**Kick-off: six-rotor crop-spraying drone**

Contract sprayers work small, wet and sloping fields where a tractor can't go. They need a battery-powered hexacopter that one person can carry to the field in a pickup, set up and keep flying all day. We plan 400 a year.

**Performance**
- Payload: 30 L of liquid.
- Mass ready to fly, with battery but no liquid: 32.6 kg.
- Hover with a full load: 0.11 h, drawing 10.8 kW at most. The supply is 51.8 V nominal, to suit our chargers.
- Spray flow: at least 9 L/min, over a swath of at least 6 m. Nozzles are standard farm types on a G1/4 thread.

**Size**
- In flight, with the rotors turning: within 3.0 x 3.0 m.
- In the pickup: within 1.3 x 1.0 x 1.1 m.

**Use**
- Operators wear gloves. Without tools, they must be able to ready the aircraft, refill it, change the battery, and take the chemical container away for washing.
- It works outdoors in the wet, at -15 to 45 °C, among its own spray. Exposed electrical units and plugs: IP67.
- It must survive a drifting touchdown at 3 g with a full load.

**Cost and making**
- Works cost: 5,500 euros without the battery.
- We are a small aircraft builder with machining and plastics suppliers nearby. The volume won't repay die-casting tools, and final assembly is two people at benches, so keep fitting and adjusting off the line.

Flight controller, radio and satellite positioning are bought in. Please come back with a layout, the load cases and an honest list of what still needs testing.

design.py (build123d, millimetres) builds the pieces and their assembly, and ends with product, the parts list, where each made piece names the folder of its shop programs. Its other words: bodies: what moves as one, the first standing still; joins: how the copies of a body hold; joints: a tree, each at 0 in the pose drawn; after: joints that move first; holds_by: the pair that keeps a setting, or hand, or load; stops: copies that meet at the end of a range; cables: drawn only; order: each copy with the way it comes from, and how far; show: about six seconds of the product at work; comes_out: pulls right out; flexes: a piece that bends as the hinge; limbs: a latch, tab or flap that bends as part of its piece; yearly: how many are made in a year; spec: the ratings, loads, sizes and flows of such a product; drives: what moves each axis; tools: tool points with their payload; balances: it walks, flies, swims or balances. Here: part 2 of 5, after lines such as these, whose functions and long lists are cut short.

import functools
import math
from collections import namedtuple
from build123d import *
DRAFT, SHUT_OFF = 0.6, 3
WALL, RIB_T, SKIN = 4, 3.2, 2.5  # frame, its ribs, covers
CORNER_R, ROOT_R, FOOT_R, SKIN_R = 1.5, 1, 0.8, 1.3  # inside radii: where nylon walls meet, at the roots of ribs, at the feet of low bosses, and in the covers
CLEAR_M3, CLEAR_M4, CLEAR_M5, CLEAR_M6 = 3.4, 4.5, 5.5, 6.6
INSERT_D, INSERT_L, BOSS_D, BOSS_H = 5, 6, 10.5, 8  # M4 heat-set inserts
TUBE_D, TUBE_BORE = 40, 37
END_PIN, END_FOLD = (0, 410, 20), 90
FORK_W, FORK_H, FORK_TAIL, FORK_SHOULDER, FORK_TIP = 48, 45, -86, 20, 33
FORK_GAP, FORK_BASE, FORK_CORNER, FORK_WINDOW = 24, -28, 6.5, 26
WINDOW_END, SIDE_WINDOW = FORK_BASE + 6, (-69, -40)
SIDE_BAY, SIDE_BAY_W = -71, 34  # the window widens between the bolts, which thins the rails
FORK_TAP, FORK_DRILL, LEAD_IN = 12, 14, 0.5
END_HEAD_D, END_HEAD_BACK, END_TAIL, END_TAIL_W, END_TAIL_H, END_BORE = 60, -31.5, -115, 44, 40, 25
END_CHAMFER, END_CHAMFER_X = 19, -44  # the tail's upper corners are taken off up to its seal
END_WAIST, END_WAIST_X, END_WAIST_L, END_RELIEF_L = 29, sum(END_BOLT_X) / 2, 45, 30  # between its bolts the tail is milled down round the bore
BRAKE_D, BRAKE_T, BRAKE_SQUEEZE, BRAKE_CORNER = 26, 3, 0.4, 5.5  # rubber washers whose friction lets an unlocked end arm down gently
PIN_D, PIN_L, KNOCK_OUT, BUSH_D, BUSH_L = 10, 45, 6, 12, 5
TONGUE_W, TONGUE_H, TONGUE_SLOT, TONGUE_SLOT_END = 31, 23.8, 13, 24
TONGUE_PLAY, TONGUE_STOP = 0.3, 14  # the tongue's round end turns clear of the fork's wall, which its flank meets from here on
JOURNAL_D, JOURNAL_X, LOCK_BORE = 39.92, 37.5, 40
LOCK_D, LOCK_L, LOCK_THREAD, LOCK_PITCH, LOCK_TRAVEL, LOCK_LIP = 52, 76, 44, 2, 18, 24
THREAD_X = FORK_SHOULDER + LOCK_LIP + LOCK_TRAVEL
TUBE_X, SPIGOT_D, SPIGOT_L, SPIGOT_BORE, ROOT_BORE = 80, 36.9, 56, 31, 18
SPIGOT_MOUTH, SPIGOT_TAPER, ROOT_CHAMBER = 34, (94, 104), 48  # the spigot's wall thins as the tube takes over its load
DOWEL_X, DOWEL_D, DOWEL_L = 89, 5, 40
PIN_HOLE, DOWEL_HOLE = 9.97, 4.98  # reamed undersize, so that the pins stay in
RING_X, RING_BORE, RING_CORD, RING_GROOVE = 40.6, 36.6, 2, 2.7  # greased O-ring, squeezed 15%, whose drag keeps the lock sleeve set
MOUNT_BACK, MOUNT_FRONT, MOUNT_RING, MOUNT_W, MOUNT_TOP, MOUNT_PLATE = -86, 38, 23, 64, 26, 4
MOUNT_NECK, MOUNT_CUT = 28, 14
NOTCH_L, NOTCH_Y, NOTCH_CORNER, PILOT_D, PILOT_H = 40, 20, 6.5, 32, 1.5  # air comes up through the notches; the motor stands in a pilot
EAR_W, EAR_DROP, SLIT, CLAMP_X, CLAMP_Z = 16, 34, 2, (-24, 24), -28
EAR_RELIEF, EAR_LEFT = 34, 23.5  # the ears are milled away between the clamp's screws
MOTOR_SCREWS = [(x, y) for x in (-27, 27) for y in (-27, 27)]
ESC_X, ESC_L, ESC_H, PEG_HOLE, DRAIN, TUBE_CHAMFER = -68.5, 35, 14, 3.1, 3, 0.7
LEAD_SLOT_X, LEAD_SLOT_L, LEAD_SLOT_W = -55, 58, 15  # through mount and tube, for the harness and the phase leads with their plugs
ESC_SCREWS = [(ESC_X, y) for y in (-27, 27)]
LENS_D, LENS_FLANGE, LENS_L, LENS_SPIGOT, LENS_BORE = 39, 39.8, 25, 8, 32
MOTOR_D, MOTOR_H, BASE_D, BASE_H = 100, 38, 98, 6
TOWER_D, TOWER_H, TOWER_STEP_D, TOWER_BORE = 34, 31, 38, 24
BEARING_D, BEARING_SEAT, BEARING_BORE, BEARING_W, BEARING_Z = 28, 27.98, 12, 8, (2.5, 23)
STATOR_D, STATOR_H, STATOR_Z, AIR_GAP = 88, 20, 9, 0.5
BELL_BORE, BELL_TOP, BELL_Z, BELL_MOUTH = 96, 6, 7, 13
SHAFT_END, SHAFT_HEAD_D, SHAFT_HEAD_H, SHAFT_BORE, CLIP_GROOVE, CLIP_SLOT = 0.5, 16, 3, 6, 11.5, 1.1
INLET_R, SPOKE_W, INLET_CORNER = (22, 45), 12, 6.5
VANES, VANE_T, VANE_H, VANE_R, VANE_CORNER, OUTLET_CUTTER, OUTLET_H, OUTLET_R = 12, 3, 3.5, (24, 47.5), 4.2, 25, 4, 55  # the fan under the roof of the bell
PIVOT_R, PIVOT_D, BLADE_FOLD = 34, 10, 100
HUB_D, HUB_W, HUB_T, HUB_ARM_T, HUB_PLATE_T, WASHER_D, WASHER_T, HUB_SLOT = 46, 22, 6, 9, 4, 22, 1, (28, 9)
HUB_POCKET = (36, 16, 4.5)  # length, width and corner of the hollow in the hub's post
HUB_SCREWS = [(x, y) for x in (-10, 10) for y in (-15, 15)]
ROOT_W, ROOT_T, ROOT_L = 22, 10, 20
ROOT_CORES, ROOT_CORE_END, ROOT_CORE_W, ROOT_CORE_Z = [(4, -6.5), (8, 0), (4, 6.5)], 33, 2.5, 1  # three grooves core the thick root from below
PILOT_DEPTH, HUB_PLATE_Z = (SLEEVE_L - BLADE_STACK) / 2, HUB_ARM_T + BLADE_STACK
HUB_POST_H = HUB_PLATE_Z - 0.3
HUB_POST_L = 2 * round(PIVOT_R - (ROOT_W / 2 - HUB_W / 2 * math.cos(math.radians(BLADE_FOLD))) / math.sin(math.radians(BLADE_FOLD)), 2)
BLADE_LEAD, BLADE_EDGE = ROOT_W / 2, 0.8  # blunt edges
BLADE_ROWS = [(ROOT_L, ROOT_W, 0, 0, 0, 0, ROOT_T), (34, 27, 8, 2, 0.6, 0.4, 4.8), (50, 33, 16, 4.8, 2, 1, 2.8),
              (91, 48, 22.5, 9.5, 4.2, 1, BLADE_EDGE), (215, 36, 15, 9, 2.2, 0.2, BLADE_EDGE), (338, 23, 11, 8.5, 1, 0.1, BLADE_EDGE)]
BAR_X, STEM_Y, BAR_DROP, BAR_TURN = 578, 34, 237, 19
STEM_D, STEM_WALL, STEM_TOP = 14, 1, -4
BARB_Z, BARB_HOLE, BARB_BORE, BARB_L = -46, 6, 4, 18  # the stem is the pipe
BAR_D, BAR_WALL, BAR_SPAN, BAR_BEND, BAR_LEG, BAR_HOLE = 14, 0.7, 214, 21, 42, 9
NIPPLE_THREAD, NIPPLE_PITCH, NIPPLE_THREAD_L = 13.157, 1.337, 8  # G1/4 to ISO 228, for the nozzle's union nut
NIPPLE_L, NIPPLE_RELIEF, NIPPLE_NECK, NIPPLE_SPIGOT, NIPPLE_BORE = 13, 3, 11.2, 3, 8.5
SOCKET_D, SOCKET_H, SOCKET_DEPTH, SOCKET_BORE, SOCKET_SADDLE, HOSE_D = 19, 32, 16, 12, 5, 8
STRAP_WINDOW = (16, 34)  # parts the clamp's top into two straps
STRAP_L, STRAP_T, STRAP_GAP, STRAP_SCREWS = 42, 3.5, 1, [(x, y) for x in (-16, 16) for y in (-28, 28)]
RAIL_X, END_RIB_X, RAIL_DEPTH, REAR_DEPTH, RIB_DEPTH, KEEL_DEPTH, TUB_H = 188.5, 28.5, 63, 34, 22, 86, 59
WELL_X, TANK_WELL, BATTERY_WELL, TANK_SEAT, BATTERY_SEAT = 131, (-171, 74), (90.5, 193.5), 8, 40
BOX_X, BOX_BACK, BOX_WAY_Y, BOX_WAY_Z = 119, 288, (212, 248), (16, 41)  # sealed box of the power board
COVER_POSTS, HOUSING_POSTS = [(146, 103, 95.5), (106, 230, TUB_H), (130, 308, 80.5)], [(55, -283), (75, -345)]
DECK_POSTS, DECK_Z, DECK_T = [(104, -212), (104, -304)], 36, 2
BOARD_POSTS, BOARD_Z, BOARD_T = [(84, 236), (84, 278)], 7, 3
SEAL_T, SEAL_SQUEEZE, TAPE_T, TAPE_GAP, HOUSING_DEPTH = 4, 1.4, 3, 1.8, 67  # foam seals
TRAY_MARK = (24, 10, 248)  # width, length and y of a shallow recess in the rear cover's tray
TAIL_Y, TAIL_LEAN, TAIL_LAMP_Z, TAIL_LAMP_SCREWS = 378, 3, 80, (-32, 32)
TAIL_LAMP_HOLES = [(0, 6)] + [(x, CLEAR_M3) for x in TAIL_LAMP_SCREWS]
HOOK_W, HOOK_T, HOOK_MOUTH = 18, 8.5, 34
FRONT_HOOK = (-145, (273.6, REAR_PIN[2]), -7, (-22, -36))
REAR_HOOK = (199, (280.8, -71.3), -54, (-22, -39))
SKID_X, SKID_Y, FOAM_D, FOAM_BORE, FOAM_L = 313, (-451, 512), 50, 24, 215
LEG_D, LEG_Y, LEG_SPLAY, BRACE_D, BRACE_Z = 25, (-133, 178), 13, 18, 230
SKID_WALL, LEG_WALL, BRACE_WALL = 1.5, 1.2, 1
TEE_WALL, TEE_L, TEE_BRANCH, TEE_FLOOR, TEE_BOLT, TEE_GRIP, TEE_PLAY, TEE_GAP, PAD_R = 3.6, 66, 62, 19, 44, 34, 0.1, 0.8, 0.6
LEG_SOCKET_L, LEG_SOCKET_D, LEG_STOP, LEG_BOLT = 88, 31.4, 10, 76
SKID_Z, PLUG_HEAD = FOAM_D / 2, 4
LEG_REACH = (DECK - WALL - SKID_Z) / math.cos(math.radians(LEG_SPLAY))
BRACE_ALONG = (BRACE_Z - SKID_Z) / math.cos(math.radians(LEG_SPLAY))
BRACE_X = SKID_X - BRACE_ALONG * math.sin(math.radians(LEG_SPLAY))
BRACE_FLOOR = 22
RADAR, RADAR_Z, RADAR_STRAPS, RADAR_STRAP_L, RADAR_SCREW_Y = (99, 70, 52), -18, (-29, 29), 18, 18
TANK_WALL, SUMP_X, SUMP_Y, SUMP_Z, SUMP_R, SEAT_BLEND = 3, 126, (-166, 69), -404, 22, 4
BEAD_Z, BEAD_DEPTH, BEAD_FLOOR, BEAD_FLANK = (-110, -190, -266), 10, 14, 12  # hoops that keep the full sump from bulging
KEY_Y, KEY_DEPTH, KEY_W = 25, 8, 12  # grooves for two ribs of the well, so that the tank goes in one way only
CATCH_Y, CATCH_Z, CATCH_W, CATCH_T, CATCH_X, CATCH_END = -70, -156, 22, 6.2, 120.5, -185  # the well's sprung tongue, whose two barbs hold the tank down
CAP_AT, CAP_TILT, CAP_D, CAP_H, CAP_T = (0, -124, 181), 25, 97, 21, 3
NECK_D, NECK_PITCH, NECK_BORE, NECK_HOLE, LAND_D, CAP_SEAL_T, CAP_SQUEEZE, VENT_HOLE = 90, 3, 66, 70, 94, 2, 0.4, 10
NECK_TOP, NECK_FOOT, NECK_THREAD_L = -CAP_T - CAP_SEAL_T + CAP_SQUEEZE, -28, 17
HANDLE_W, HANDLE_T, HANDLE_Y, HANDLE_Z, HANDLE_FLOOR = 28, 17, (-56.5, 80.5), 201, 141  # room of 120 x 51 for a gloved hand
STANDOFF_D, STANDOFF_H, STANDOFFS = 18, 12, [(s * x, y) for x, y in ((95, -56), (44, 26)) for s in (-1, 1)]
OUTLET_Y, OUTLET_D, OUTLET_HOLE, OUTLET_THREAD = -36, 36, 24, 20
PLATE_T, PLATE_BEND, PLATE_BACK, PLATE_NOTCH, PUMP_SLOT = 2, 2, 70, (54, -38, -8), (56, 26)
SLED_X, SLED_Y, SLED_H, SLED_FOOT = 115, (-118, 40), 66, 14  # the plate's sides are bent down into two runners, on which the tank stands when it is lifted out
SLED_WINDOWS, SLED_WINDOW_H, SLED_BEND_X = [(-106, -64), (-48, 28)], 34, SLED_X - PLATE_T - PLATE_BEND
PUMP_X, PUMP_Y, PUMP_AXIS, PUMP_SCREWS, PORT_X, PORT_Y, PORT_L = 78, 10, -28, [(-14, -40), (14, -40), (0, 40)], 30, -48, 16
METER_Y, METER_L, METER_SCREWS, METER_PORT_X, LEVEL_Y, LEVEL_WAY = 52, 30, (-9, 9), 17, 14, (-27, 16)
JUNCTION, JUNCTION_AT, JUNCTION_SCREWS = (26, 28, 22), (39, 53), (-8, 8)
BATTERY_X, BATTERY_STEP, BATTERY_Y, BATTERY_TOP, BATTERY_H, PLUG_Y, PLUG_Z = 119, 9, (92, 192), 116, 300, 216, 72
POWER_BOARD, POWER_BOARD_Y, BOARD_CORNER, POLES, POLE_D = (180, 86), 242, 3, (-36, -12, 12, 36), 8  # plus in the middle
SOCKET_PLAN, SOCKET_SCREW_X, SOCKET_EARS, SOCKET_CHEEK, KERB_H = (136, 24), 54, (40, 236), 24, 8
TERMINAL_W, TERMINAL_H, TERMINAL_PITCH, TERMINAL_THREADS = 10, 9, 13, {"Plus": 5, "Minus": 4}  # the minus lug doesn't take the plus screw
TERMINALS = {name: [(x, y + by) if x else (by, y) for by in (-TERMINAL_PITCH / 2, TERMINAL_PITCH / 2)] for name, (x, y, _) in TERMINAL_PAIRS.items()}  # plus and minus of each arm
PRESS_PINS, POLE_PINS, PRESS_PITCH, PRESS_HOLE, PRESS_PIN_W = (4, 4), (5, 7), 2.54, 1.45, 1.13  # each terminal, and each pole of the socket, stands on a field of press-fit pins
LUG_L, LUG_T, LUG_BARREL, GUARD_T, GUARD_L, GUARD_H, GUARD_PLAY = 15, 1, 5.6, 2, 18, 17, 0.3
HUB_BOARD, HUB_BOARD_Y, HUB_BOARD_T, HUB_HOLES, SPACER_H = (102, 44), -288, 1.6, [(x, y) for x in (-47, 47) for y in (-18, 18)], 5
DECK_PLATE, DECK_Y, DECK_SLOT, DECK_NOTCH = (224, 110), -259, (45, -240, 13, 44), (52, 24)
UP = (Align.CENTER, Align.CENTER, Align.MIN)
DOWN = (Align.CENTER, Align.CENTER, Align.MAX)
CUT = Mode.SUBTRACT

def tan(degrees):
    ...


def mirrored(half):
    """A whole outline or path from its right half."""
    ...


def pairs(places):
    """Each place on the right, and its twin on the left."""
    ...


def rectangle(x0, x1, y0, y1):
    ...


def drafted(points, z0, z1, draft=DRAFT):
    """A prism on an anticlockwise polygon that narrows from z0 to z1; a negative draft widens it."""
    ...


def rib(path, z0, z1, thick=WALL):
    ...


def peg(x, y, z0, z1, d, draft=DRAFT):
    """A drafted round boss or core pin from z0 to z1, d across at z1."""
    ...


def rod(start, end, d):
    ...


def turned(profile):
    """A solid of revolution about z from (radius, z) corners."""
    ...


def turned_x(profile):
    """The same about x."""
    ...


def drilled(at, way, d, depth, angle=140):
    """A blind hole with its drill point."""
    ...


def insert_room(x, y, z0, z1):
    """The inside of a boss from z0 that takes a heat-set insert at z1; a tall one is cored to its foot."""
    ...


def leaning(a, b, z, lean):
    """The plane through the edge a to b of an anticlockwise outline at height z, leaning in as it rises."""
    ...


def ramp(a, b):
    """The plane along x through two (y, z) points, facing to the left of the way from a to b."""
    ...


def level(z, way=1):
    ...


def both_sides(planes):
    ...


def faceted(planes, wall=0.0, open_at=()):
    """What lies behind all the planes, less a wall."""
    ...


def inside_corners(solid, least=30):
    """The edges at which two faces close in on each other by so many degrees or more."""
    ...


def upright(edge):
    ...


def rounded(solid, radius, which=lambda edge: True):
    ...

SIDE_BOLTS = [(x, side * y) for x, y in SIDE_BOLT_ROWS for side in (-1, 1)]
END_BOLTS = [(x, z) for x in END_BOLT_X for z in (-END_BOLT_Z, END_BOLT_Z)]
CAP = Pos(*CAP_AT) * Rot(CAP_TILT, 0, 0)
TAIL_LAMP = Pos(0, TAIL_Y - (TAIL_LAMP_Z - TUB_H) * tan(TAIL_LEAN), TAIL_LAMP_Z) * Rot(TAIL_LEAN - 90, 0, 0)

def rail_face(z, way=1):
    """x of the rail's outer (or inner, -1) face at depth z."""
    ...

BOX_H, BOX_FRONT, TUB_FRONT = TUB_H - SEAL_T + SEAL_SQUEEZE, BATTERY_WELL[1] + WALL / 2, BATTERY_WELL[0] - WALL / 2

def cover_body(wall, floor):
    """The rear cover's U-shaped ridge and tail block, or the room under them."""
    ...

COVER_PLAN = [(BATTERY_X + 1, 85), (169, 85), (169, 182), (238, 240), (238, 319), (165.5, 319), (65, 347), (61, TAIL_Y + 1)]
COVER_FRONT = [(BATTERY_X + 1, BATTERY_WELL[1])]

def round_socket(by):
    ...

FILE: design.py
@functools.cache
def make_rear_cover(moulded=False):
    w, length, y = TRAY_MARK
    bosses = [(x, y, z, TUB_H - BOSS_H) for x, y, z in pairs(COVER_POSTS)]
    with BuildPart() as cover:
        add(drafted(mirrored(COVER_FRONT + COVER_PLAN), TUB_H, TUB_H + SKIN, 1))
        add(cover_body(0, TUB_H + 1))
        add(drafted(round_socket(1 + SKIN), TUB_H + SKIN, TUB_H + KERB_H, 1))  # a kerb keeps the tray's water from the socket
        fillet(inside_corners(cover.part), ROOT_R)
        add(cover_body(SKIN, TUB_H - 1), mode=CUT)
        fillet(inside_corners(cover.part), SKIN_R)
        add([peg(*boss, BOSS_D) for boss in bosses])
        fillet(inside_corners(cover.part), ROOT_R)
        add(rib([(-END_TAIL_W / 2, TAIL_Y - 1), (END_TAIL_W / 2, TAIL_Y - 1)], TUB_H, END_PIN[2] + END_TAIL_H / 2 + 0.5, SKIN))  # closes the notch over the fork
        add([insert_room(*boss) for boss in bosses], mode=CUT)
        add([rounded(drafted(round_socket(0.7), TUB_H, TUB_H + KERB_H, -1), SKIN_R, upright)] + [rod((x, y, TUB_H), (x, y, TUB_H + SKIN), CLEAR_M4) for x, y in pairs([SOCKET_EARS])], mode=CUT)
        add(drafted(rectangle(-w / 2, w / 2, y - length / 2, y + length / 2), TUB_H + SKIN, TUB_H + SKIN - 0.6, 10), mode=CUT)
        if not moulded:
            add([TAIL_LAMP * rod((x, 0, 1), (x, 0, -4), d) for x, d in TAIL_LAMP_HOLES], mode=CUT)
    return cover.part


EAR_D = 8


def box_seal_outlines():
    """Round the top of the box, its window, and the hole in the part that lies on the socket's shoulder."""
    x, front, (side, _), (ear_x, ear_y) = BOX_X - 3, BOX_FRONT + 3, round_socket(6)[2], SOCKET_EARS
    window = [(x, BOX_BACK - 3), (x, front), (side, front), (side, PLUG_Y + 18), (ear_x + 10, PLUG_Y + 18), (ear_x + 8, ear_y + 8)]
    return rectangle(-BOX_X - 3, BOX_X + 3, BATTERY_WELL[1], BOX_BACK + 3), mirrored(window[::-1]), round_socket(0)


def make_box_seal():
    outer, *holes = box_seal_outlines()
    with BuildPart() as seal:
        with BuildSketch():
            Polygon(*outer, align=None)
            for outline in holes:
                Polygon(*outline, align=None, mode=CUT)
            with Locations(*pairs([SOCKET_EARS])):
                Circle(EAR_D / 2, mode=CUT)
        extrude(amount=SEAL_T)
    return seal.part


def make_hook(hook, moulded=False):
    """Drawn in the plane across the body: x outward, y up."""
    _, centre, root, screws = hook
    low, high = min(root - 11, min(screws) - 7), min(max(root + 11, max(screws) + 7), -WALL - 0.5)
    slope = math.degrees(math.atan2(centre[1] - root, centre[0] - RAIL_X))
    bore, reach = TUBE_D / 2 + 0.5, math.dist(centre, (RAIL_X, root))
    with BuildPart() as part:
        with BuildSketch():
            with Locations(Pos(*centre) * Rot(0, 0, slope)):
                Circle(bore + HOOK_T)
                Rectangle(reach + 10, 17, align=(Align.MAX, Align.CENTER))
            Polygon(*rectangle(150, RAIL_X + 4, -100, 50), align=None, mode=CUT)
            Polygon((rail_face(low), low), (RAIL_X + 6, low), (RAIL_X + 6, high), (rail_face(high), high), align=None)
            with Locations(centre):
                Circle(bore, mode=CUT)
                Polygon((0, -HOOK_MOUTH / 2), (13, -HOOK_MOUTH / 2), (30, -26), (30, 26), (13, HOOK_MOUTH / 2), (0, HOOK_MOUTH / 2), align=None, mode=CUT)  # mouth with its lead-in
        extrude(amount=HOOK_W / 2, both=True)
        stalk = Pos(*centre) * Rot(0, 0, slope)
        add([stalk * drafted(rectangle(8 - reach, -bore - HOOK_T - 1, -4.5, 4.5), s * HOOK_W / 2, s * 2, 2) for s in (1, -1)], mode=CUT)
        if not moulded:
            add([rod((RAIL_X, z, 0), (RAIL_X + 7, z, 0), CLEAR_M4) for z in screws], mode=CUT)
    return part.part


def make_front_hook():
    return make_hook(FRONT_HOOK)


def make_rear_hook():
    return make_hook(REAR_HOOK)


def deck_holes():
    return [(x, y - DECK_Y, CLEAR_M4) for x, y in pairs(DECK_POSTS)] + [(x, y + HUB_BOARD_Y - DECK_Y, CLEAR_M3) for x, y in HUB_HOLES]


def make_electronics_deck():
    x, y, w, length = DECK_SLOT
    with BuildPart() as deck:
        with BuildSketch():
            RectangleRounded(*DECK_PLATE, 8)
            with Locations((x, y - DECK_Y), (-x, y - DECK_Y)):
                SlotOverall(length, w, rotation=90, mode=CUT)
            with Locations((0, -DECK_PLATE[1] / 2)):  # for the nose fork
                RectangleRounded(DECK_NOTCH[0], 2 * DECK_NOTCH[1], 5, mode=CUT)
            for *at, d in deck_holes():
                with Locations(tuple(at)):
                    Circle(d / 2, mode=CUT)
        extrude(amount=DECK_T)
    return deck.part


def bare_board(size, thick, holes, d):
    with BuildPart() as board:
        with BuildSketch():
            RectangleRounded(*size, BOARD_CORNER)
            with Locations(*holes):
                Circle(d / 2, mode=CUT)
        extrude(amount=thick)
    return board.part


POWER_HOLES = [(x, y - POWER_BOARD_Y) for x, y in pairs(BOARD_POSTS + [(SOCKET_SCREW_X, PLUG_Y)])]


def make_power_board():
    with BuildPart() as board:
        add(bare_board(POWER_BOARD, BOARD_T, POWER_HOLES, 4.3))
        for places, counts in (([(x, PLUG_Y - POWER_BOARD_Y) for x in POLES], POLE_PINS), ([at for pair in TERMINALS.values() for at in pair], PRESS_PINS)):
            with Locations(*places):
                with GridLocations(PRESS_PITCH, PRESS_PITCH, *counts):
                    Hole(PRESS_HOLE / 2)
    return board.part


def guard_rooms():
    """A pocket for each terminal, and the channel in which its lug lies."""
    side, floor = TERMINAL_W / 2 + GUARD_PLAY, TERMINAL_H - 0.1
    cuts = [(-side, side, 0), (side + GUARD_T, GUARD_L + 2, 0), (0, GUARD_L, floor)]
    return [drafted(rectangle(x0, x1, y - side, y + side), 0, GUARD_H + 1, -DRAFT).split(Plane.XY.offset(z), Keep.TOP) for x0, x1, z in cuts for y in (-TERMINAL_PITCH / 2, TERMINAL_PITCH / 2)]


def make_terminal_guard():
    """Three walls part the two lugs of an arm and keep them from turning; the lugs hold it down by its sill."""
    back, side = TERMINAL_W / 2 + GUARD_PLAY + GUARD_T, TERMINAL_PITCH / 2 + TERMINAL_W / 2 + GUARD_PLAY + GUARD_T
    with BuildPart() as guard:
        add(drafted(rectangle(-back, GUARD_L, -side, side), 0, GUARD_H))
        add(guard_rooms(), mode=CUT)
    return guard.part


def make_signal_hub():
    return bare_board(HUB_BOARD, HUB_BOARD_T, HUB_HOLES, 3.2)


# ---------------------------------------------------------------- tank
@functools.cache
def tank_shape():
    """The tank's plain outside: sump, shoulders, back, brow and neck."""
    def block(planes, radius):
        solid = faceted(both_sides(planes))
        return solid.fillet(radius, solid.edges())

    def sides(edge):
        return [leaning(a, b, 0, 0) for a, b in zip(edge, edge[1:])]

    front, back = SUMP_Y
    sump = sides([(0, front), (SUMP_X, front), (SUMP_X, back), (0, back)]) + [level(70), level(SUMP_Z, -1), ramp((-70, SUMP_Z), (front, SUMP_Z + 46))]
    shoulders = sides([(0, -184), (122, -184), (180, -128), (180, 32), (138, 84), (0, 84)]) + [level(TANK_SEAT, -1), level(136)]
    shoulders += [ramp((-184, 86), (-150, 118)), ramp((-150, 118), (-95, 136)), ramp((56, 136), (84, 92)), (Vector(122, 0, 136), Vector(34, 0, 58).normalized())]
    back_hump = [level(60, -1), level(HANDLE_FLOOR), ramp((-90, 60), (-90, HANDLE_FLOOR)), ramp((77, HANDLE_FLOOR), (80, 60)), leaning((104, 0), (104, 1), HANDLE_FLOOR, 18)]
    brow = [level(70, -1), ramp((-176, 95), (-143, 132)), ramp((-143, 132), (-52, 176)), ramp((-52, 176), (-52, 130)), ramp((-166, 70), (-166, 130)), leaning((94, 0), (94, 1), 172, 24)]
    neck = rod((0, 0, -70), (0, 0, NECK_FOOT), LAND_D)
    neck = CAP * neck.fillet(5, neck.edges().filter_by(GeomType.CIRCLE))
    body = (block(shoulders, 9) + block(sump, SUMP_R)).solid()
    seat = body.faces().filter_by(Plane.XY).filter_by_position(Axis.Z, TANK_SEAT - 1, TANK_SEAT + 1)[0]
    return (body.fillet(SEAT_BLEND, seat.inner_wires()[0].edges()) + block(back_hump, 8) + block(brow, 8) + neck).solid()


def tank_handle(wall=0):
    """The handle's outside, or the room in it."""
    fore, aft = HANDLE_Y
    path = FilletPolyline((0, fore, 120), (0, fore, HANDLE_Z), (0, aft, HANDLE_Z), (0, aft, HANDLE_FLOOR - 4), (0, aft - 24, 105), radius=15)
    return sweep(Plane(path @ 0, x_dir=(1, 0, 0), z_dir=path % 0) * SlotOverall(HANDLE_W - 2 * wall, HANDLE_T - 2 * wall), path)


def sump_section(z, inset):
    front, back = SUMP_Y
    return Pos(0, (front + back) / 2, z) * RectangleRounded(2 * (SUMP_X - inset), back - front - 2 * inset, SUMP_R - inset).wire()


def tank_hollows(wall=0):
    """Beads, key grooves and the catch's pocket, as they are sunk into the outside or, a wall larger, into the room."""
    flat = BEAD_FLOOR / 2 + wall * math.tan(math.atan2(BEAD_DEPTH, BEAD_FLANK) / 2)
    steps = [(-flat - 1.5 * BEAD_FLANK, -BEAD_DEPTH / 2), (-flat, BEAD_DEPTH), (flat, BEAD_DEPTH), (flat + 1.5 * BEAD_FLANK, -BEAD_DEPTH / 2)]
    beads = [Solid.make_box(400, 400, 2 * steps[-1][0], Plane((-200, -250, z + steps[0][0]))) - Solid.make_loft([sump_section(z + up, inset + wall) for up, inset in steps], ruled=True) for z in BEAD_Z]
    floor, out = SUMP_X - KEY_DEPTH, KEY_DEPTH + 6
    key = drafted([(floor, KEY_Y - KEY_W / 2), (floor + out, KEY_Y - KEY_W / 2 - out / 2), (floor + out, KEY_Y + KEY_W / 2 + out / 2), (floor, KEY_Y + KEY_W / 2)], SUMP_Z - 10, TANK_SEAT, 0)
    pocket = Plane.YZ.location * drafted(rectangle(CATCH_Y - 13, CATCH_Y + 13, CATCH_Z - 2, CATCH_Z + 18), CATCH_X - 1.5, SUMP_X + 6, -2)
    return beads + [each.offset_3d([], wall) if wall else each for each in (key, key.mirror(Plane.YZ), pocket)]


@functools.cache
def tank_body():
    return functools.reduce(Solid.cut, tank_hollows(), (tank_shape() + tank_handle()).solid()).solid()


@functools.cache
def tank_room():
    return functools.reduce(Solid.cut, tank_hollows(TANK_WALL), (tank_shape().offset_3d([], -TANK_WALL) + tank_handle(TANK_WALL)).solid()).solid()


@functools.cache
def make_tank():
    outside, inside = tank_body(), tank_room()
    with BuildPart() as tank:
        add(outside)
        add(inside, mode=CUT)
        add(CAP * rod((0, 0, 0), (0, 0, NECK_FOOT - TANK_WALL - 2), NECK_HOLE), mode=CUT)
        add(rod((0, OUTLET_Y, SUMP_Z - 1), (0, OUTLET_Y, SUMP_Z + TANK_WALL + 1), OUTLET_HOLE), mode=CUT)
    return tank.part


NECK_PROFILE = [(NECK_D / 2 - 2, NECK_TOP), (NECK_D / 2, NECK_TOP - 2), (NECK_D / 2, NECK_FOOT)]
NECK_PILOT = [(NECK_HOLE / 2 - 0.05, z) for z in (NECK_FOOT, NECK_FOOT - TANK_WALL)]


def make_filler_neck():  # spin-welded to the tank
    with BuildPart() as neck:
        add(turned([(NECK_BORE / 2, NECK_TOP), *NECK_PROFILE, *NECK_PILOT, (NECK_BORE / 2, NECK_FOOT - TANK_WALL)]))
    return neck.part


CAP_CORE, SEAL_SEAT = 86, 1  # the bore as moulded, and the depth of it that is left to grip the seal


def cap_room(moulded):
    room = peg(0, 0, -CAP_H, -CAP_T, CAP_CORE, 0.5) + peg(0, 0, -CAP_T, 0, VENT_HOLE, 1)
    return room if moulded else room + rod((0, 0, -CAP_H), (0, 0, -CAP_T - SEAL_SEAT), NECK_D)


def make_filler_cap(moulded=False):
    with BuildPart() as cap:
        add(turned([(0, 0), (CAP_D / 2 - 2.5, 0), (CAP_D / 2 - 0.5, -2), (CAP_D / 2, -CAP_H), (0, -CAP_H)]))
        add(cap_room(moulded), mode=CUT)
        with PolarLocations(CAP_D / 2 - 0.8, 18):
            add(peg(0, 0, -CAP_H, -3, 3.4, 1))  # grip ribs
    return cap.part


def ring(d, bore, thick):
    with BuildPart() as part:
        Cylinder(d / 2, thick, align=UP)
        Hole(bore / 2)
    return part.part


def make_cap_seal():
    return ring(CAP_CORE + 0.5, NECK_BORE, CAP_SEAL_T)


def make_standoff():
    with BuildPart() as standoff:
        add(turned([(0, 0), (STANDOFF_D / 2 - 0.5, 0), (STANDOFF_D / 2, 0.5), (STANDOFF_D / 2, STANDOFF_H), (0, STANDOFF_H)]))
        Hole(2)
    return standoff.part


OUTLET_PROFILE = [(OUTLET_D / 2, 0), (OUTLET_D / 2, STANDOFF_H), (OUTLET_HOLE / 2 - 0.05, STANDOFF_H), (OUTLET_HOLE / 2 - 0.05, STANDOFF_H + TANK_WALL)]


def make_outlet():
    with BuildPart() as outlet:
        add(turned([(0, 0), *OUTLET_PROFILE, (0, STANDOFF_H + TANK_WALL)]))
        Hole(OUTLET_THREAD / 2)
    return outlet.part


PUMPS = [(s * PUMP_X, PUMP_Y) for s in (1, -1)]
JUNCTIONS = pairs([JUNCTION_AT])
PLATE_SCREWS = [(px + x, py + y) for px, py in PUMPS for x, y in PUMP_SCREWS] + [(x, METER_Y) for x in METER_SCREWS] + [(x, y + by) for x, y in JUNCTIONS for by in JUNCTION_SCREWS]
PLATE_HOLES = [(*p, CLEAR_M4) for p in STANDOFFS + PLATE_SCREWS] + [(*LEVEL_WAY, 14)]


def plate_plan():
    """The level part of the pump plate, from bend to bend; it is open round the outlet."""
    (front, back), (x, y, end), inner = SLED_Y, PLATE_NOTCH, SLED_X - SLED_FOOT
    half = [(x, end), (x, y), (inner, y + x - inner), (inner, front), (SLED_BEND_X, front), (SLED_BEND_X, back), (inner, back), (inner, PLATE_BACK)]
    with BuildSketch() as plan:
        Polygon(*mirrored(half), align=None)
        fillet([v for v in vertices() if abs(v.X) < SLED_BEND_X and v.Y > front], 6)
        with Locations(*PUMPS):
            SlotOverall(*PUMP_SLOT, rotation=90, mode=CUT)
        for *at, d in PLATE_HOLES:
            with Locations(tuple(at)):
                Circle(d / 2, mode=CUT)
    return plan.sketch


def sled_windows():
    """Seen from the side, about the middle of a runner's height."""
    with BuildSketch() as openings:
        for start, end in SLED_WINDOWS:
            with Locations(((start + end) / 2, 0)):
                RectangleRounded(end - start, SLED_WINDOW_H, 8)
    return openings.sketch


def make_pump_plate():
    (front, back), middle = SLED_Y, PLATE_T - SLED_H / 2
    plan, openings = plate_plan(), Plane.YZ * Pos(0, middle) * sled_windows()
    with BuildPart() as plate:
        with BuildSketch(Plane.XZ.offset(-back)):  # the two runners
            with Locations((0, middle)):
                RectangleRounded(2 * SLED_X, SLED_H, PLATE_BEND + PLATE_T)
                RectangleRounded(2 * (SLED_X - PLATE_T), SLED_H - 2 * PLATE_T, PLATE_BEND, mode=CUT)
                Rectangle(2 * (SLED_X - SLED_FOOT), SLED_H, mode=CUT)
                Rectangle(2 * SLED_BEND_X, SLED_H, align=(Align.CENTER, Align.MIN), mode=CUT)
        extrude(amount=back - front)
        extrude(plan, PLATE_T)
        extrude(openings, SLED_X, both=True, mode=CUT)
    return plate.part


# ---------------------------------------------------------------- hinges
def fork_gap():
    """The room between a fork's cheeks; the wall left at -y stops the open arm."""
    with BuildPart() as gap:
        with BuildSketch(Plane.XZ.offset(TONGUE_W / 2)):
            with Locations((FORK_BASE, 0)):
                RectangleRounded(80, FORK_GAP, FORK_CORNER, align=(Align.MIN, Align.CENTER))
        extrude(amount=-60)
        with Locations((FORK_SHOULDER, 0, 0)):
            Box(20, 70, FORK_GAP, align=(Align.MIN, Align.CENTER, Align.CENTER))
    return gap.part


def countersink(z, way, d, by=LEAD_IN):
    """The lead-in of a hole on the z axis, in a face that looks that way."""
    return turned([(0, z), (d / 2 + by, z), (d / 2, z - way * by), (0, z - way * by)])


TIP_PROFILE = [(JOURNAL_D / 2, FORK_SHOULDER), (JOURNAL_D / 2, FORK_TIP - 1), (JOURNAL_D / 2 - 1, FORK_TIP)]


def make_side_fork():
    with BuildPart() as fork:
        with Locations((FORK_TAIL, 0, 0)):
            Box(FORK_SHOULDER - FORK_TAIL, FORK_W, FORK_H, align=(Align.MIN, Align.CENTER, Align.CENTER))
        add(turned_x([(0, FORK_SHOULDER), *TIP_PROFILE, (0, FORK_TIP)]))
        add(fork_gap(), mode=CUT)
        with BuildSketch():  # window for the cable
            with Locations((WINDOW_END, 0)):
                RectangleRounded(100, FORK_WINDOW, FORK_CORNER, align=(Align.MAX, Align.CENTER))
                RectangleRounded(WINDOW_END - SIDE_BAY, SIDE_BAY_W, FORK_CORNER, align=(Align.MAX, Align.CENTER))
        extrude(amount=FORK_H, both=True, mode=CUT)
        with BuildSketch(Plane.XZ):  # lightens the two rails
            with Locations((sum(SIDE_WINDOW) / 2, 0)):
                RectangleRounded(SIDE_WINDOW[1] - SIDE_WINDOW[0], FORK_GAP, FORK_CORNER)
        extrude(amount=FORK_W, both=True, mode=CUT)
        with BuildSketch(Plane.XZ):  # lead-in for the tongue
            Polygon(*[(FORK_TIP - x, s * (FORK_GAP / 2 + LEAD_IN - x)) for x, s in ((LEAD_IN, -1), (0, -1), (0, 1), (LEAD_IN, 1))], align=None)
        extrude(amount=FORK_W, both=True, mode=CUT)
        Hole(PIN_HOLE / 2)
        add([countersink(s * FORK_H / 2, s, PIN_HOLE) for s in (1, -1)], mode=CUT)
        for x, y in SIDE_BOLTS:  # tapped from both faces, so that one fork serves left and right
            add([rod((x, y, s * FORK_H / 2), (x, y, s * (FORK_H / 2 - depth)), d) for s in (1, -1) for d, depth in ((6, FORK_TAP), (5, FORK_H / 2))], mode=CUT)
    return fork.part


def brake_gap():
    """The end fork's gap where it is widened for the friction washers."""
    end = BRAKE_D / 2 + BRAKE_CORNER
    with BuildSketch() as gap:
        with Locations((FORK_BASE, 0)):
            RectangleRounded(end - FORK_BASE, TONGUE_H + 2 * (BRAKE_T - BRAKE_SQUEEZE), BRAKE_CORNER, align=(Align.MIN, Align.CENTER))
    return gap.sketch


def waist_notch(side):
    """What is milled off one flank of the end fork's tail."""
    return Pos(END_WAIST_X, side * (END_WAIST / 2 + FORK_CORNER + 1)) * RectangleRounded(END_WAIST_L, 2 * FORK_CORNER + 2, FORK_CORNER)

def make_end_fork():
    widened, notches = Plane.XZ.offset(TONGUE_W / 2) * brake_gap(), [Plane.XZ * waist_notch(side) for side in (1, -1)]
    with BuildPart() as fork:
        add(turned_x([(0, END_HEAD_BACK), (END_HEAD_D / 2, END_HEAD_BACK), (END_HEAD_D / 2, FORK_SHOULDER - 3), (END_HEAD_D / 2 - 3, FORK_SHOULDER), *TIP_PROFILE, (0, FORK_TIP)]))
        with Locations((END_TAIL, 0, 0)):
            Box(END_HEAD_BACK - END_TAIL, END_TAIL_H, END_TAIL_W, align=(Align.MIN, Align.CENTER, Align.CENTER))
        add(fork_gap(), mode=CUT)
        with BuildSketch(Plane.YZ.offset(END_TAIL)):
            for s in (1, -1):
                with Locations((-END_TAIL_H / 2, s * END_TAIL_W / 2)):
                    RegularPolygon(END_CHAMFER, 4)
        extrude(amount=END_CHAMFER_X - END_TAIL, mode=CUT)
        extrude(widened, amount=-END_HEAD_D, mode=CUT)
        for notch in notches:
            extrude(notch, amount=END_TAIL_H, both=True, mode=CUT)
        with Locations((END_WAIST_X, END_WAIST / 2, 0)):
            Box(END_RELIEF_L, END_TAIL_H, END_TAIL_W, align=(Align.CENTER, Align.MIN, Align.CENTER), mode=CUT)
        add(rod((END_TAIL, 0, 0), (0, 0, 0), END_BORE), mode=CUT)
        add([rod((0, 0, END_HEAD_D), (0, 0, z), d) for z, d in ((0.5 - PIN_L / 2, PIN_HOLE), (-PIN_L / 2, PIN_D - 0.3), (-END_HEAD_D, KNOCK_OUT))], mode=CUT)  # the pin stops on a shoulder
        add(countersink(END_HEAD_D / 2, 1, PIN_HOLE, 2 * LEAD_IN), mode=CUT)
        add([drilled((x, END_TAIL_H / 2, z), (0, -1, 0), 6, FORK_DRILL) for x, z in END_BOLTS], mode=CUT)
    return fork.part


ROOT_END = TUBE_X + SPIGOT_L
ROOT_FRONT = [(JOURNAL_D / 2, -TONGUE_W / 2), (JOURNAL_D / 2, THREAD_X), (LOCK_THREAD / 2 - 1.3, THREAD_X), (LOCK_THREAD / 2, THREAD_X + 1.3)]
ROOT_BACK = [(LOCK_THREAD / 2, TUBE_X - 1.3), (LOCK_THREAD / 2 - 1.3, TUBE_X), (SPIGOT_D / 2, TUBE_X), (SPIGOT_D / 2, ROOT_END - 0.5), (SPIGOT_D / 2 - 0.5, ROOT_END)]
ROOT_INSIDE = [(SPIGOT_MOUTH / 2, ROOT_END), (SPIGOT_MOUTH / 2, SPIGOT_TAPER[1]), (SPIGOT_BORE / 2, SPIGOT_TAPER[0]), (SPIGOT_BORE / 2, ROOT_CHAMBER)]

TONGUE_R = TONGUE_W / 2 - TONGUE_PLAY
TONGUE_FLANK = [(0, TONGUE_R), (TONGUE_STOP, TONGUE_W / 2), (JOURNAL_X, TONGUE_W / 2)]


def make_arm_root():
    with BuildPart() as root:
        add(turned_x([(0, JOURNAL_X), (JOURNAL_D / 2, JOURNAL_X), *ROOT_FRONT[1:], *ROOT_BACK, (0, ROOT_END)]))
        with BuildSketch():  # tongue
            Circle(TONGUE_R)
            Polygon(*[(x, -y) for x, y in TONGUE_FLANK], *TONGUE_FLANK[::-1], align=None)
        extrude(amount=TONGUE_H / 2, both=True)
        with BuildSketch(Plane.XZ):  # the cable passes the pin in this slot
            with Locations((TONGUE_SLOT_END - 30, 0)):
                SlotOverall(60, TONGUE_SLOT)
        extrude(amount=TONGUE_W, both=True, mode=CUT)
        add(turned_x([(0, ROOT_END), *ROOT_INSIDE, (0, ROOT_CHAMBER)]), mode=CUT)
        add(drilled((ROOT_END, 0, 0), (-1, 0, 0), ROOT_BORE, ROOT_END - TONGUE_SLOT_END + 6), mode=CUT)
        Hole(BUSH_D / 2)
        add([countersink(s * TONGUE_H / 2, s, BUSH_D) for s in (1, -1)], mode=CUT)
        with Locations((DOWEL_X, 0, 0)):
            Hole(DOWEL_HOLE / 2)
        add(turned_x(rectangle(RING_BORE / 2, LOCK_D, RING_X - RING_GROOVE / 2, RING_X + RING_GROOVE / 2)), mode=CUT)
    return root.part


LOCK_OUTSIDE = [(LOCK_D / 2 - 1, 0), (LOCK_D / 2, 1), (LOCK_D / 2, LOCK_L - 2), (LOCK_D / 2 - 2, LOCK_L)]

LOCK_LEAD_IN = [(LOCK_BORE / 2 + 0.4, LOCK_LIP), (LOCK_BORE / 2, LOCK_LIP - 1)]  # for the O-ring


def make_lock_sleeve():
    with BuildPart() as sleeve:
        add(turned([(LOCK_BORE / 2 + 0.5, 0), *LOCK_OUTSIDE, (LOCK_THREAD / 2, LOCK_L), (LOCK_THREAD / 2, LOCK_LIP), *LOCK_LEAD_IN, (LOCK_BORE / 2, 0.5)]))
    return sleeve.part


def arm_tube(arm):
    """Carbon tube, bought cut, chamfered and drilled; x from the hinge pin."""
    reach, roll, end, r = arm.reach, arm.roll, arm.reach + MOUNT_FRONT, TUBE_D / 2
    with BuildPart() as tube:
        add(turned_x([(TUBE_BORE / 2, TUBE_X), (r, TUBE_X), (r, end - TUBE_CHAMFER), (r - TUBE_CHAMFER, end), (TUBE_BORE / 2, end)]))
        add(rod((DOWEL_X, 0, -TUBE_D), (DOWEL_X, 0, TUBE_D), DOWEL_D).rotate(Axis.X, roll), mode=CUT)
        add([rod((reach, 0, 0), (reach, -TUBE_D, 0), PEG_HOLE), rod((reach, 0, 0), (reach, 0, -TUBE_D), DRAIN)], mode=CUT)
        with BuildSketch():
            with Locations((reach + LEAD_SLOT_X, 0)):
                SlotOverall(LEAD_SLOT_L, LEAD_SLOT_W)
        extrude(amount=TUBE_D, mode=CUT)
    return tube.part


# ---------------------------------------------------------------- motor pods
def mount_section():
    with BuildSketch() as section:
        Circle(MOUNT_RING)
        Rectangle(MOUNT_NECK, MOUNT_TOP, align=(Align.CENTER, Align.MIN))
        Rectangle(EAR_W, EAR_DROP, align=(Align.CENTER, Align.MAX))
        with Locations((0, MOUNT_TOP - MOUNT_PLATE / 2)):
            RectangleRounded(MOUNT_W, MOUNT_PLATE, 1)
        Circle(TUBE_D / 2, mode=CUT)
    return section.sketch


def make_motor_mount():
    section = mount_section()
    with BuildPart() as mount:
        extrude(Plane.YZ.offset(MOUNT_BACK) * section, MOUNT_FRONT - MOUNT_BACK)
        Box(2 * MOUNT_FRONT, SLIT, EAR_DROP, align=DOWN, mode=CUT)
        with Locations((0, 0, -EAR_LEFT)):
            Box(EAR_RELIEF, EAR_W, EAR_DROP, align=DOWN, mode=CUT)
        with Locations((-MOUNT_FRONT, 0, MOUNT_CUT)):  # only the saddle runs on under the speed controller
            Box(60, MOUNT_W, 60, align=(Align.MAX, Align.CENTER, Align.MAX), mode=CUT)
        add([rod((x, y, MOUNT_TOP), (x, y, MOUNT_TOP - MOUNT_PLATE), CLEAR_M4) for x, y in MOTOR_SCREWS + ESC_SCREWS], mode=CUT)
        with BuildSketch():
            with Locations((LEAD_SLOT_X, 0)):
                SlotOverall(LEAD_SLOT_L, LEAD_SLOT_W)
        extrude(amount=MOUNT_TOP, mode=CUT)
        with BuildSketch(Plane.XY.offset(MOUNT_TOP)):
            with GridLocations(0, 2 * NOTCH_Y + MOUNT_W, 1, 2):
                RectangleRounded(NOTCH_L, MOUNT_W, NOTCH_CORNER)
        extrude(amount=-MOUNT_PLATE, mode=CUT)
        add(rod((0, 0, MOUNT_TOP), (0, 0, MOUNT_TOP - PILOT_H - 0.5), PILOT_D), mode=CUT)
        add([rod((x, 0, CLAMP_Z), (x, s * EAR_W / 2, CLAMP_Z), d) for x in CLAMP_X for s, d in ((-1, CLEAR_M4), (1, 4))], mode=CUT)
        add(rod((0, 0, 0), (0, -MOUNT_RING, 0), 3), mode=CUT)  # a screw pegs the mount against twisting
    return mount.part


BASE_PROFILE = [(BASE_D / 2 - 0.5, 0), (BASE_D / 2, 0.5), (BASE_D / 2, BASE_H), (TOWER_STEP_D / 2, BASE_H), (TOWER_STEP_D / 2, STATOR_Z), (TOWER_D / 2 - 0.02, STATOR_Z), (TOWER_D / 2 - 0.02, TOWER_H - 0.5), (TOWER_D / 2 - 0.52, TOWER_H)]
BASE_PILOT = [(PILOT_D / 2 - 0.55, -PILOT_H), (PILOT_D / 2 - 0.05, 0.5 - PILOT_H), (PILOT_D / 2 - 0.05, 0)]


def windows(radii, count, web, corner):
    """Openings in a ring between radial webs; one lies across +x."""
    with BuildSketch() as sketch:
        Circle(radii[1])
        Circle(radii[0], mode=CUT)
        with PolarLocations(radii[1], count, 180 / count):
            Rectangle(2 * radii[1], web, mode=CUT)
        fillet(vertices().filter_by(lambda v: abs(v.Y) > 0.01), corner)
    return sketch.sketch


def base_inlets():
    return windows(INLET_R, 4, SPOKE_W, INLET_CORNER)


def fan_passages():
    return windows(VANE_R, VANES, VANE_T, VANE_CORNER)


def make_motor_base():
    seat, low, high, inlets = BEARING_SEAT / 2, BEARING_Z[0] + BEARING_W, BEARING_Z[1], base_inlets()
    with BuildPart() as base:
        add(turned([(seat + 0.5, -PILOT_H), *BASE_PILOT, *BASE_PROFILE, (seat + 0.5, TOWER_H), (seat, TOWER_H - 0.5), (seat, high), (TOWER_BORE / 2, high), (TOWER_BORE / 2, low), (seat, low), (seat, 0.5 - PILOT_H)]))
        with Locations(*MOTOR_SCREWS):
            Hole(2)
        extrude(inlets, BASE_H, mode=CUT)  # the phase leads leave by the rear one
    return base.part


BELL_OUTSIDE = [(MOTOR_D / 2 - 0.5, BELL_Z), (MOTOR_D / 2, BELL_Z + 0.5), (MOTOR_D / 2, MOTOR_H - 1.5), (MOTOR_D / 2 - 1.5, MOTOR_H)]


def make_motor_bell():
    """Its roof is a centrifugal fan, which draws air up through the base and the windings and throws it out at the rim."""
    passages = Plane.XY.offset(MOTOR_H - BELL_TOP) * fan_passages()
    with BuildPart() as bell:
        add(turned([(0, MOTOR_H - BELL_TOP), (BELL_BORE / 2, MOTOR_H - BELL_TOP), (BELL_BORE / 2, BELL_Z + 0.5), (BELL_BORE / 2 + 0.5, BELL_Z), *BELL_OUTSIDE, (0, MOTOR_H)]))
        with Locations((0, 0, MOTOR_H)):
            CounterSinkHole(BEARING_BORE / 2, BELL_MOUTH / 2, counter_sink_angle=90)
        with Locations(*HUB_SCREWS):
            Hole(2)
        extrude(passages, VANE_H, mode=CUT)
        with Locations((0, 0, MOTOR_H - BELL_TOP + VANE_H)):
            with PolarLocations(OUTLET_R, VANES):
                Cylinder(OUTLET_CUTTER / 2, OUTLET_H, align=DOWN, mode=CUT)
    return bell.part


SHAFT_R, SHAFT_PRESS_R = (BEARING_BORE - 0.02) / 2, BEARING_BORE / 2 + 0.02  # slides into the bearings with retaining compound, so that they keep their clearance; pressed into the bell
SHAFT_PROFILE = [(SHAFT_R - 0.3, SHAFT_END), (SHAFT_R, SHAFT_END + 0.3), (SHAFT_R, TOWER_H + 0.2), (SHAFT_PRESS_R, MOTOR_H - BELL_TOP - 0.2), (SHAFT_PRESS_R, MOTOR_H),
                 (SHAFT_HEAD_D / 2 - 0.03, MOTOR_H), (SHAFT_HEAD_D / 2 - 0.03, MOTOR_H + SHAFT_HEAD_H - 0.5), (SHAFT_HEAD_D / 2 - 0.53, MOTOR_H + SHAFT_HEAD_H)]


def make_motor_shaft():
    with BuildPart() as shaft:
        add(turned([(0, SHAFT_END), *SHAFT_PROFILE, (0, MOTOR_H + SHAFT_HEAD_H)]))
        add(turned(rectangle(CLIP_GROOVE / 2, BEARING_BORE, BEARING_Z[0] - CLIP_SLOT, BEARING_Z[0])), mode=CUT)  # DIN 471 groove
        Hole(SHAFT_BORE / 2)
    return shaft.part


LENS_SHOULDER, LENS_WALL = 9, 3


def dome(corners, top):
    """A solid of revolution from (radius, z) corners, closed by the cap of a ball."""
    r, rise = corners[-1][0], top - corners[-1][1]
    with BuildPart() as part:
        with BuildSketch(Plane.XZ):
            with BuildLine():
                Polyline((0, top), (0, corners[0][1]), *corners)
                RadiusArc(corners[-1], (0, top), -(r * r + rise * rise) / (2 * rise))
            make_face()
        revolve(axis=Axis.Z)
    return part.part


def lens_room():
    return dome([(LENS_BORE / 2 + 0.2, -LENS_SPIGOT), (LENS_BORE / 2, LENS_SHOULDER)], LENS_L - LENS_WALL)


def make_lamp_lens():
    """z outward from the end of the tube."""
    plug = TUBE_BORE / 2 - 0.1
    corners = [(plug - 0.1, -LENS_SPIGOT), (plug, 0), (LENS_FLANGE / 2, 0), (LENS_FLANGE / 2 - 0.05, LENS_WALL - 1), (LENS_D / 2, LENS_WALL), (LENS_D / 2 - 0.3, LENS_SHOULDER)]
    with BuildPart() as lens:
        add(dome(corners, LENS_L))
        add(lens_room(), mode=CUT)
    return lens.part


# ---------------------------------------------------------------- propellers
HUB_BLEND = 4.5


def hub_outline():
    with BuildSketch() as outline:
        Circle(HUB_D / 2)
        SlotCenterToCenter(2 * PIVOT_R, HUB_W)
        fillet(outline.vertices().filter_by(lambda v: 15 < abs(v.X) < HUB_D / 2 and abs(abs(v.Y) - HUB_W / 2) < 0.01), HUB_BLEND)
    return outline.sketch


def make_propeller_hub():
    outline = hub_outline()
    with BuildPart() as hub:
        extrude(outline, HUB_T)
        with BuildSketch():
            SlotCenterToCenter(2 * PIVOT_R, HUB_W)
        extrude(amount=HUB_ARM_T)
        Box(HUB_POST_L, HUB_W, HUB_POST_H, align=UP)  # its corners stop the folded blades
        with BuildSketch(Plane.XY.offset(HUB_T)):
            RectangleRounded(*HUB_POCKET)
        extrude(amount=HUB_POST_H, mode=CUT)
        Cylinder(SHAFT_HEAD_D / 2, SHAFT_HEAD_H + 0.5, align=UP, mode=CUT)
        with Locations(*HUB_SCREWS):
            Hole(CLEAR_M4 / 2)
        with Locations((-PIVOT_R, 0, HUB_ARM_T), (PIVOT_R, 0, HUB_ARM_T)):
            CounterBoreHole(2.5, PIVOT_D / 2, PILOT_DEPTH)
    return hub.part


def make_hub_plate(blank=False):
    """It ties the tops of the two sleeves together."""
    with BuildPart() as plate:
        with BuildSketch():
            SlotCenterToCenter(2 * PIVOT_R, HUB_W)
            SlotOverall(*HUB_SLOT, mode=CUT)
            with GridLocations(2 * PIVOT_R, 0, 2, 1):
                Circle(CLEAR_M5 / 2, mode=CUT)
        extrude(amount=HUB_PLATE_T)
        if not blank:
            with GridLocations(2 * PIVOT_R, 0, 2, 1):
                Cylinder(PIVOT_D / 2, PILOT_DEPTH, align=UP, mode=CUT)
    return plate.part


def blade_section(x, chord, pitch, rise, over, under, edge):
    """An aerofoil across x, with its leading edge at +y; its blunt edges are drafted from the chord."""
    def at(along, up):
        return Vector(x, BLADE_LEAD - along, rise + up - along * tan(pitch))

    def skin(way, thick):
        shape, inset = ((0, 0), (0.04, 0.5), (0.15, 0.88), (0.33, 1), (0.6, 0.8), (0.82, 0.45), (1, 0)), edge / 2 * tan(1)
        return [at(inset + s * (chord - 2 * inset), way * (edge / 2 + t * thick)) for s, t in shape]

    steps, edges = [0, 0.1, 0.23, 0.4, 0.63, 0.83, 1], []
    for points in (skin(1, over), skin(-1, under)):
        edges += [Edge.make_line(at(0, 0), points[0]), Edge.make_spline(points, parameters=steps), Edge.make_line(points[-1], at(chord, 0))]
    return Wire(edges)


def root_cores():
    with BuildPart() as cores:
        with BuildSketch(Plane.XY.offset(ROOT_CORE_Z)):
            for start, y in ROOT_CORES:
                with Locations(((start + ROOT_CORE_END) / 2, y)):
                    SlotOverall(ROOT_CORE_END - start, ROOT_CORE_W)
        extrude(amount=-ROOT_T, taper=-1)
    return cores.part.solids()


@functools.cache
def make_blade_ccw():
    """Origin on the pivot, in the middle of the root."""
    with BuildPart() as blade:
        with BuildSketch():
            Circle(ROOT_W / 2)
            Rectangle(ROOT_L + 1, ROOT_W, align=(Align.MIN, Align.CENTER))
        extrude(amount=ROOT_T / 2, both=True, taper=1)
        split(bisect_by=Plane.YZ.offset(ROOT_L), keep=Keep.BOTTOM)
        add(Solid.make_loft([blade_section(*row) for row in BLADE_ROWS], ruled=True))
        Hole(PIVOT_D / 2 + 0.1)
        add(root_cores(), mode=CUT)
    return blade.part


def make_blade_cw():
    return mirror(make_blade_ccw(), Plane.XZ)


# ---------------------------------------------------------------- T-bars
def strap(way):
    """Half a clamp round the arm, above (1) or below (-1) the split."""
    z0, outer = way * STRAP_GAP / 2, TUBE_D / 2 + STRAP_T
    half = rod((-STRAP_L, 0, 0), (STRAP_L, 0, 0), 2 * outer) & drafted(rectangle(-STRAP_L / 2, STRAP_L / 2, -30, 30), z0, way * 30, 1)
    for x, y in STRAP_SCREWS:
        half += [peg(x, y, z0, z0 + way * (3 if way > 0 else 9), 8.4, 1), drafted(rectangle(x - 4, x + 4, *sorted((y * 0.75, y))), z0, z0 + way * 2.9, 1)]
    return half


def make_bar_clamp_top():
    with BuildPart() as clamp:
        add(strap(1))
        add(rod((-STRAP_L, 0, 0), (STRAP_L, 0, 0), TUBE_D), mode=CUT)
        add(drafted(rectangle(*(s * size / 2 for size in STRAP_WINDOW for s in (-1, 1))), STRAP_GAP, TUBE_D, -1), mode=CUT)
        with Locations(*STRAP_SCREWS):
            Hole(1.6)
    return clamp.part


STEM_SEAT = 34


def make_bar_clamp_base():
    with BuildPart() as clamp:
        add(strap(-1))
        add(drafted(rectangle(-11.5, 11.5, TUBE_D / 2 + 1, STEM_Y + 13), -STRAP_GAP / 2, STEM_TOP, 1))
        add([rib([(x, TUBE_D / 2 + STRAP_T + 1), (x, STEM_Y + 6)], -STRAP_GAP / 2, 3, 2.2) for x in (-7, 0, 7)])
        add(peg(0, STEM_Y, STEM_TOP, -STEM_SEAT, STEM_D + 6.5))
        add(rib([(0, 12), (0, STEM_Y - 8)], STEM_TOP, -22, 3))
        add(peg(0, STEM_Y, -STEM_SEAT, STEM_TOP, STEM_D + 0.05, 0.5), mode=CUT)
        add(rod((-STRAP_L, 0, 0), (STRAP_L, 0, 0), TUBE_D), mode=CUT)
        add([peg(x, y, -10, 0, 2.4, 0.5) for x, y in STRAP_SCREWS], mode=CUT)
    return clamp.part


STEM_END = BAR_D / 2 + SOCKET_H - SOCKET_DEPTH - BAR_DROP


def make_stem():
    with BuildPart() as stem:
        add(turned(rectangle(STEM_D / 2 - STEM_WALL, STEM_D / 2, STEM_END, STEM_TOP)))
        add(rod((0, 0, BARB_Z), (-STEM_D, 0, BARB_Z), BARB_HOLE), mode=CUT)
    return stem.part


BARB_PROFILE = [(2.7, BARB_L), (3.4, BARB_L - 6), (2.9, BARB_L - 6), (2.9, 3), (4, 3), (4, 0), (BARB_HOLE / 2 - 0.05, 0), (BARB_HOLE / 2 - 0.05, -1.5)]  # for hose 8 x 5.5


def make_hose_barb():
    """z outward from the stem's wall."""
    with BuildPart() as barb:
        add(turned([(0, BARB_L), *BARB_PROFILE, (0, BARB_PROFILE[-1][1])]))
        Hole(BARB_BORE / 2)
    return barb.part


SOCKET_OUTSIDE = [(SOCKET_D / 2, -SOCKET_SADDLE), (SOCKET_D / 2, SOCKET_H - 1), (SOCKET_D / 2 - 1, SOCKET_H)]


def make_bar_socket():
    """z from the crown of the spray bar, on which its coped end sits."""
    with BuildPart() as socket:
        add(turned([(0, -SOCKET_SADDLE), *SOCKET_OUTSIDE, (0, SOCKET_H)]))
        add(rod((0, 0, SOCKET_H), (0, 0, SOCKET_H - SOCKET_DEPTH), STEM_D + 0.1), mode=CUT)
        Hole(SOCKET_BORE / 2)
        add(rod((-SOCKET_D, 0, -BAR_D / 2), (SOCKET_D, 0, -BAR_D / 2), BAR_D), mode=CUT)
    return socket.part


def make_spray_bar():
    with BuildPart() as bar:
        with BuildLine() as path:
            FilletPolyline((-BAR_SPAN / 2, 0, -BAR_LEG), (-BAR_SPAN / 2, 0, 0), (BAR_SPAN / 2, 0, 0), (BAR_SPAN / 2, 0, -BAR_LEG), radius=BAR_BEND)  # round corners
        with BuildSketch(Plane((-BAR_SPAN / 2, 0, -BAR_LEG))):
            Circle(BAR_D / 2)
            Circle(BAR_D / 2 - BAR_WALL, mode=CUT)
        sweep(path=path.line)
        Cylinder(BAR_HOLE / 2, BAR_D, align=UP, mode=CUT)
    return bar.part


NIPPLE_PROFILE = [(NIPPLE_NECK / 2, 0), (NIPPLE_THREAD / 2, 1), (NIPPLE_THREAD / 2, NIPPLE_THREAD_L), (NIPPLE_NECK / 2, NIPPLE_THREAD_L), (NIPPLE_NECK / 2, NIPPLE_THREAD_L + NIPPLE_RELIEF),
                  (BAR_D / 2, NIPPLE_THREAD_L + NIPPLE_RELIEF), (BAR_D / 2, NIPPLE_L), (BAR_D / 2 - BAR_WALL - 0.1, NIPPLE_L), (BAR_D / 2 - BAR_WALL - 0.1, NIPPLE_L + NIPPLE_SPIGOT)]


def make_nozzle_nipple():
    """z up from its sealing face; its collar is welded to the end of the spray bar."""
    with BuildPart() as nipple:
        add(turned([(0, 0), *NIPPLE_PROFILE, (0, NIPPLE_L + NIPPLE_SPIGOT)]))
        Hole(NIPPLE_BORE / 2)
    return nipple.part


# ---------------------------------------------------------------- landing gear
def pipe(d, wall, z0, z1, holes):
    """A tube along z; holes: z, and the axis of each cross bolt."""
    with BuildPart() as tube:
        add(turned(rectangle(d / 2 - wall, d / 2, z0, z1)))
        add([rod(Vector(0, 0, z) - Vector(way) * d, Vector(0, 0, z) + Vector(way) * d, CLEAR_M4) for z, way in holes], mode=CUT)
    return tube.part


LEG = (LEG_D, LEG_WALL, TEE_FLOOR, LEG_REACH - LEG_STOP, [(TEE_BOLT, (1, 0, 0)), (BRACE_ALONG, (0, 1, 0)), (LEG_REACH - LEG_BOLT, (1, 0, 0))])
SKID = (LEG_D, SKID_WALL, SKID_Y[0] + PLUG_HEAD, SKID_Y[1] - PLUG_HEAD, [(y, (1, 0, 0)) for y in LEG_Y])
BRACE = (BRACE_D, BRACE_WALL, BRACE_FLOOR - BRACE_X, BRACE_X - BRACE_FLOOR, [(s * (BRACE_X - TEE_BOLT), (0, 1, 0)) for s in (1, -1)] + [(x, (1, 0, 0)) for x in RADAR_STRAPS])


def make_leg():
    return pipe(*LEG)


def make_skid():
    return pipe(*SKID)


def make_brace():
    return pipe(*BRACE)


def make_skid_sleeve():
    return ring(FOAM_D, FOAM_BORE, FOAM_L)


def tee(d, angle, rooms, blended=False):
    """A tee whose run lies along x, with a bolt through each of its tubes."""
    branch = Vector(1, 0, 0).rotate(Axis.Z, angle)
    bolts = [(0, 0), tuple(branch * TEE_BOLT)[:2]]
    with BuildPart() as part:
        add(rod((-TEE_L / 2, 0, 0), (TEE_L / 2, 0, 0), LEG_D + 2 * TEE_WALL))
        add(rod((0, 0, 0), branch * TEE_BRANCH, d + 2 * TEE_WALL - 0.4))
        if blended:
            fillet(inside_corners(part.part, 3), CORNER_R)
        add([peg(*at, 0, s * TEE_GRIP / 2, 9.5, 2) for at in bolts for s in (1, -1)])
        if blended:
            fillet(inside_corners(part.part), PAD_R)
        add(rooms, mode=CUT)
        with Locations(*bolts):
            Hole(CLEAR_M4 / 2)
    return part.part


def skid_tee_rooms():
    """Each end of the run, and the leg's socket with a ledge for its end."""
    run = [Plane((0, 0, 0), x_dir=(0, 0, 1), z_dir=(s, 0, 0)).location * peg(0, 0, TEE_L / 2, 0, LEG_D + TEE_PLAY, 0.5) for s in (1, -1)]
    socket = peg(0, 0, TEE_BRANCH, TEE_FLOOR, LEG_D + TEE_PLAY, 0.5) + peg(0, 0, TEE_FLOOR, 0, LEG_D - 5, 1)
    return run + [Plane((0, 0, 0), x_dir=(0, 0, 1), z_dir=(0, 1, 0)).location * socket]


def make_skid_tee():
    return tee(LEG_D, 90, skid_tee_rooms(), blended=True)


def brace_tee_rooms():
    branch = Vector(1, 0, 0).rotate(Axis.Z, 90 - LEG_SPLAY)
    return [rod((-200, 0, 0), (200, 0, 0), LEG_D), rod((0, 0, 0), branch * BRACE_FLOOR, BRACE_D - 5), rod(branch * BRACE_FLOOR, branch * 200, BRACE_D)]


def make_brace_tee_head():
    """The half shell under the heads of the bolts, which draw the two halves onto leg and brace."""
    return tee(BRACE_D, 90 - LEG_SPLAY, brace_tee_rooms()).split(Plane.XY.offset(TEE_GAP / 2), Keep.TOP)


def make_brace_tee_nut():
    return mirror(make_brace_tee_head(), Plane.XY)


LEG_PAD = Plane(Rot(0, LEG_SPLAY, 0))  # the frame's underside, seen from a leg's top


def leg_socket_head():
    """The room over the lip that stops the leg."""
    return peg(0, 0, 7, -LEG_STOP, LEG_D - 3, 1) + peg(0, 0, 7, 3 - LEG_STOP, LEG_D + 0.4, 1)
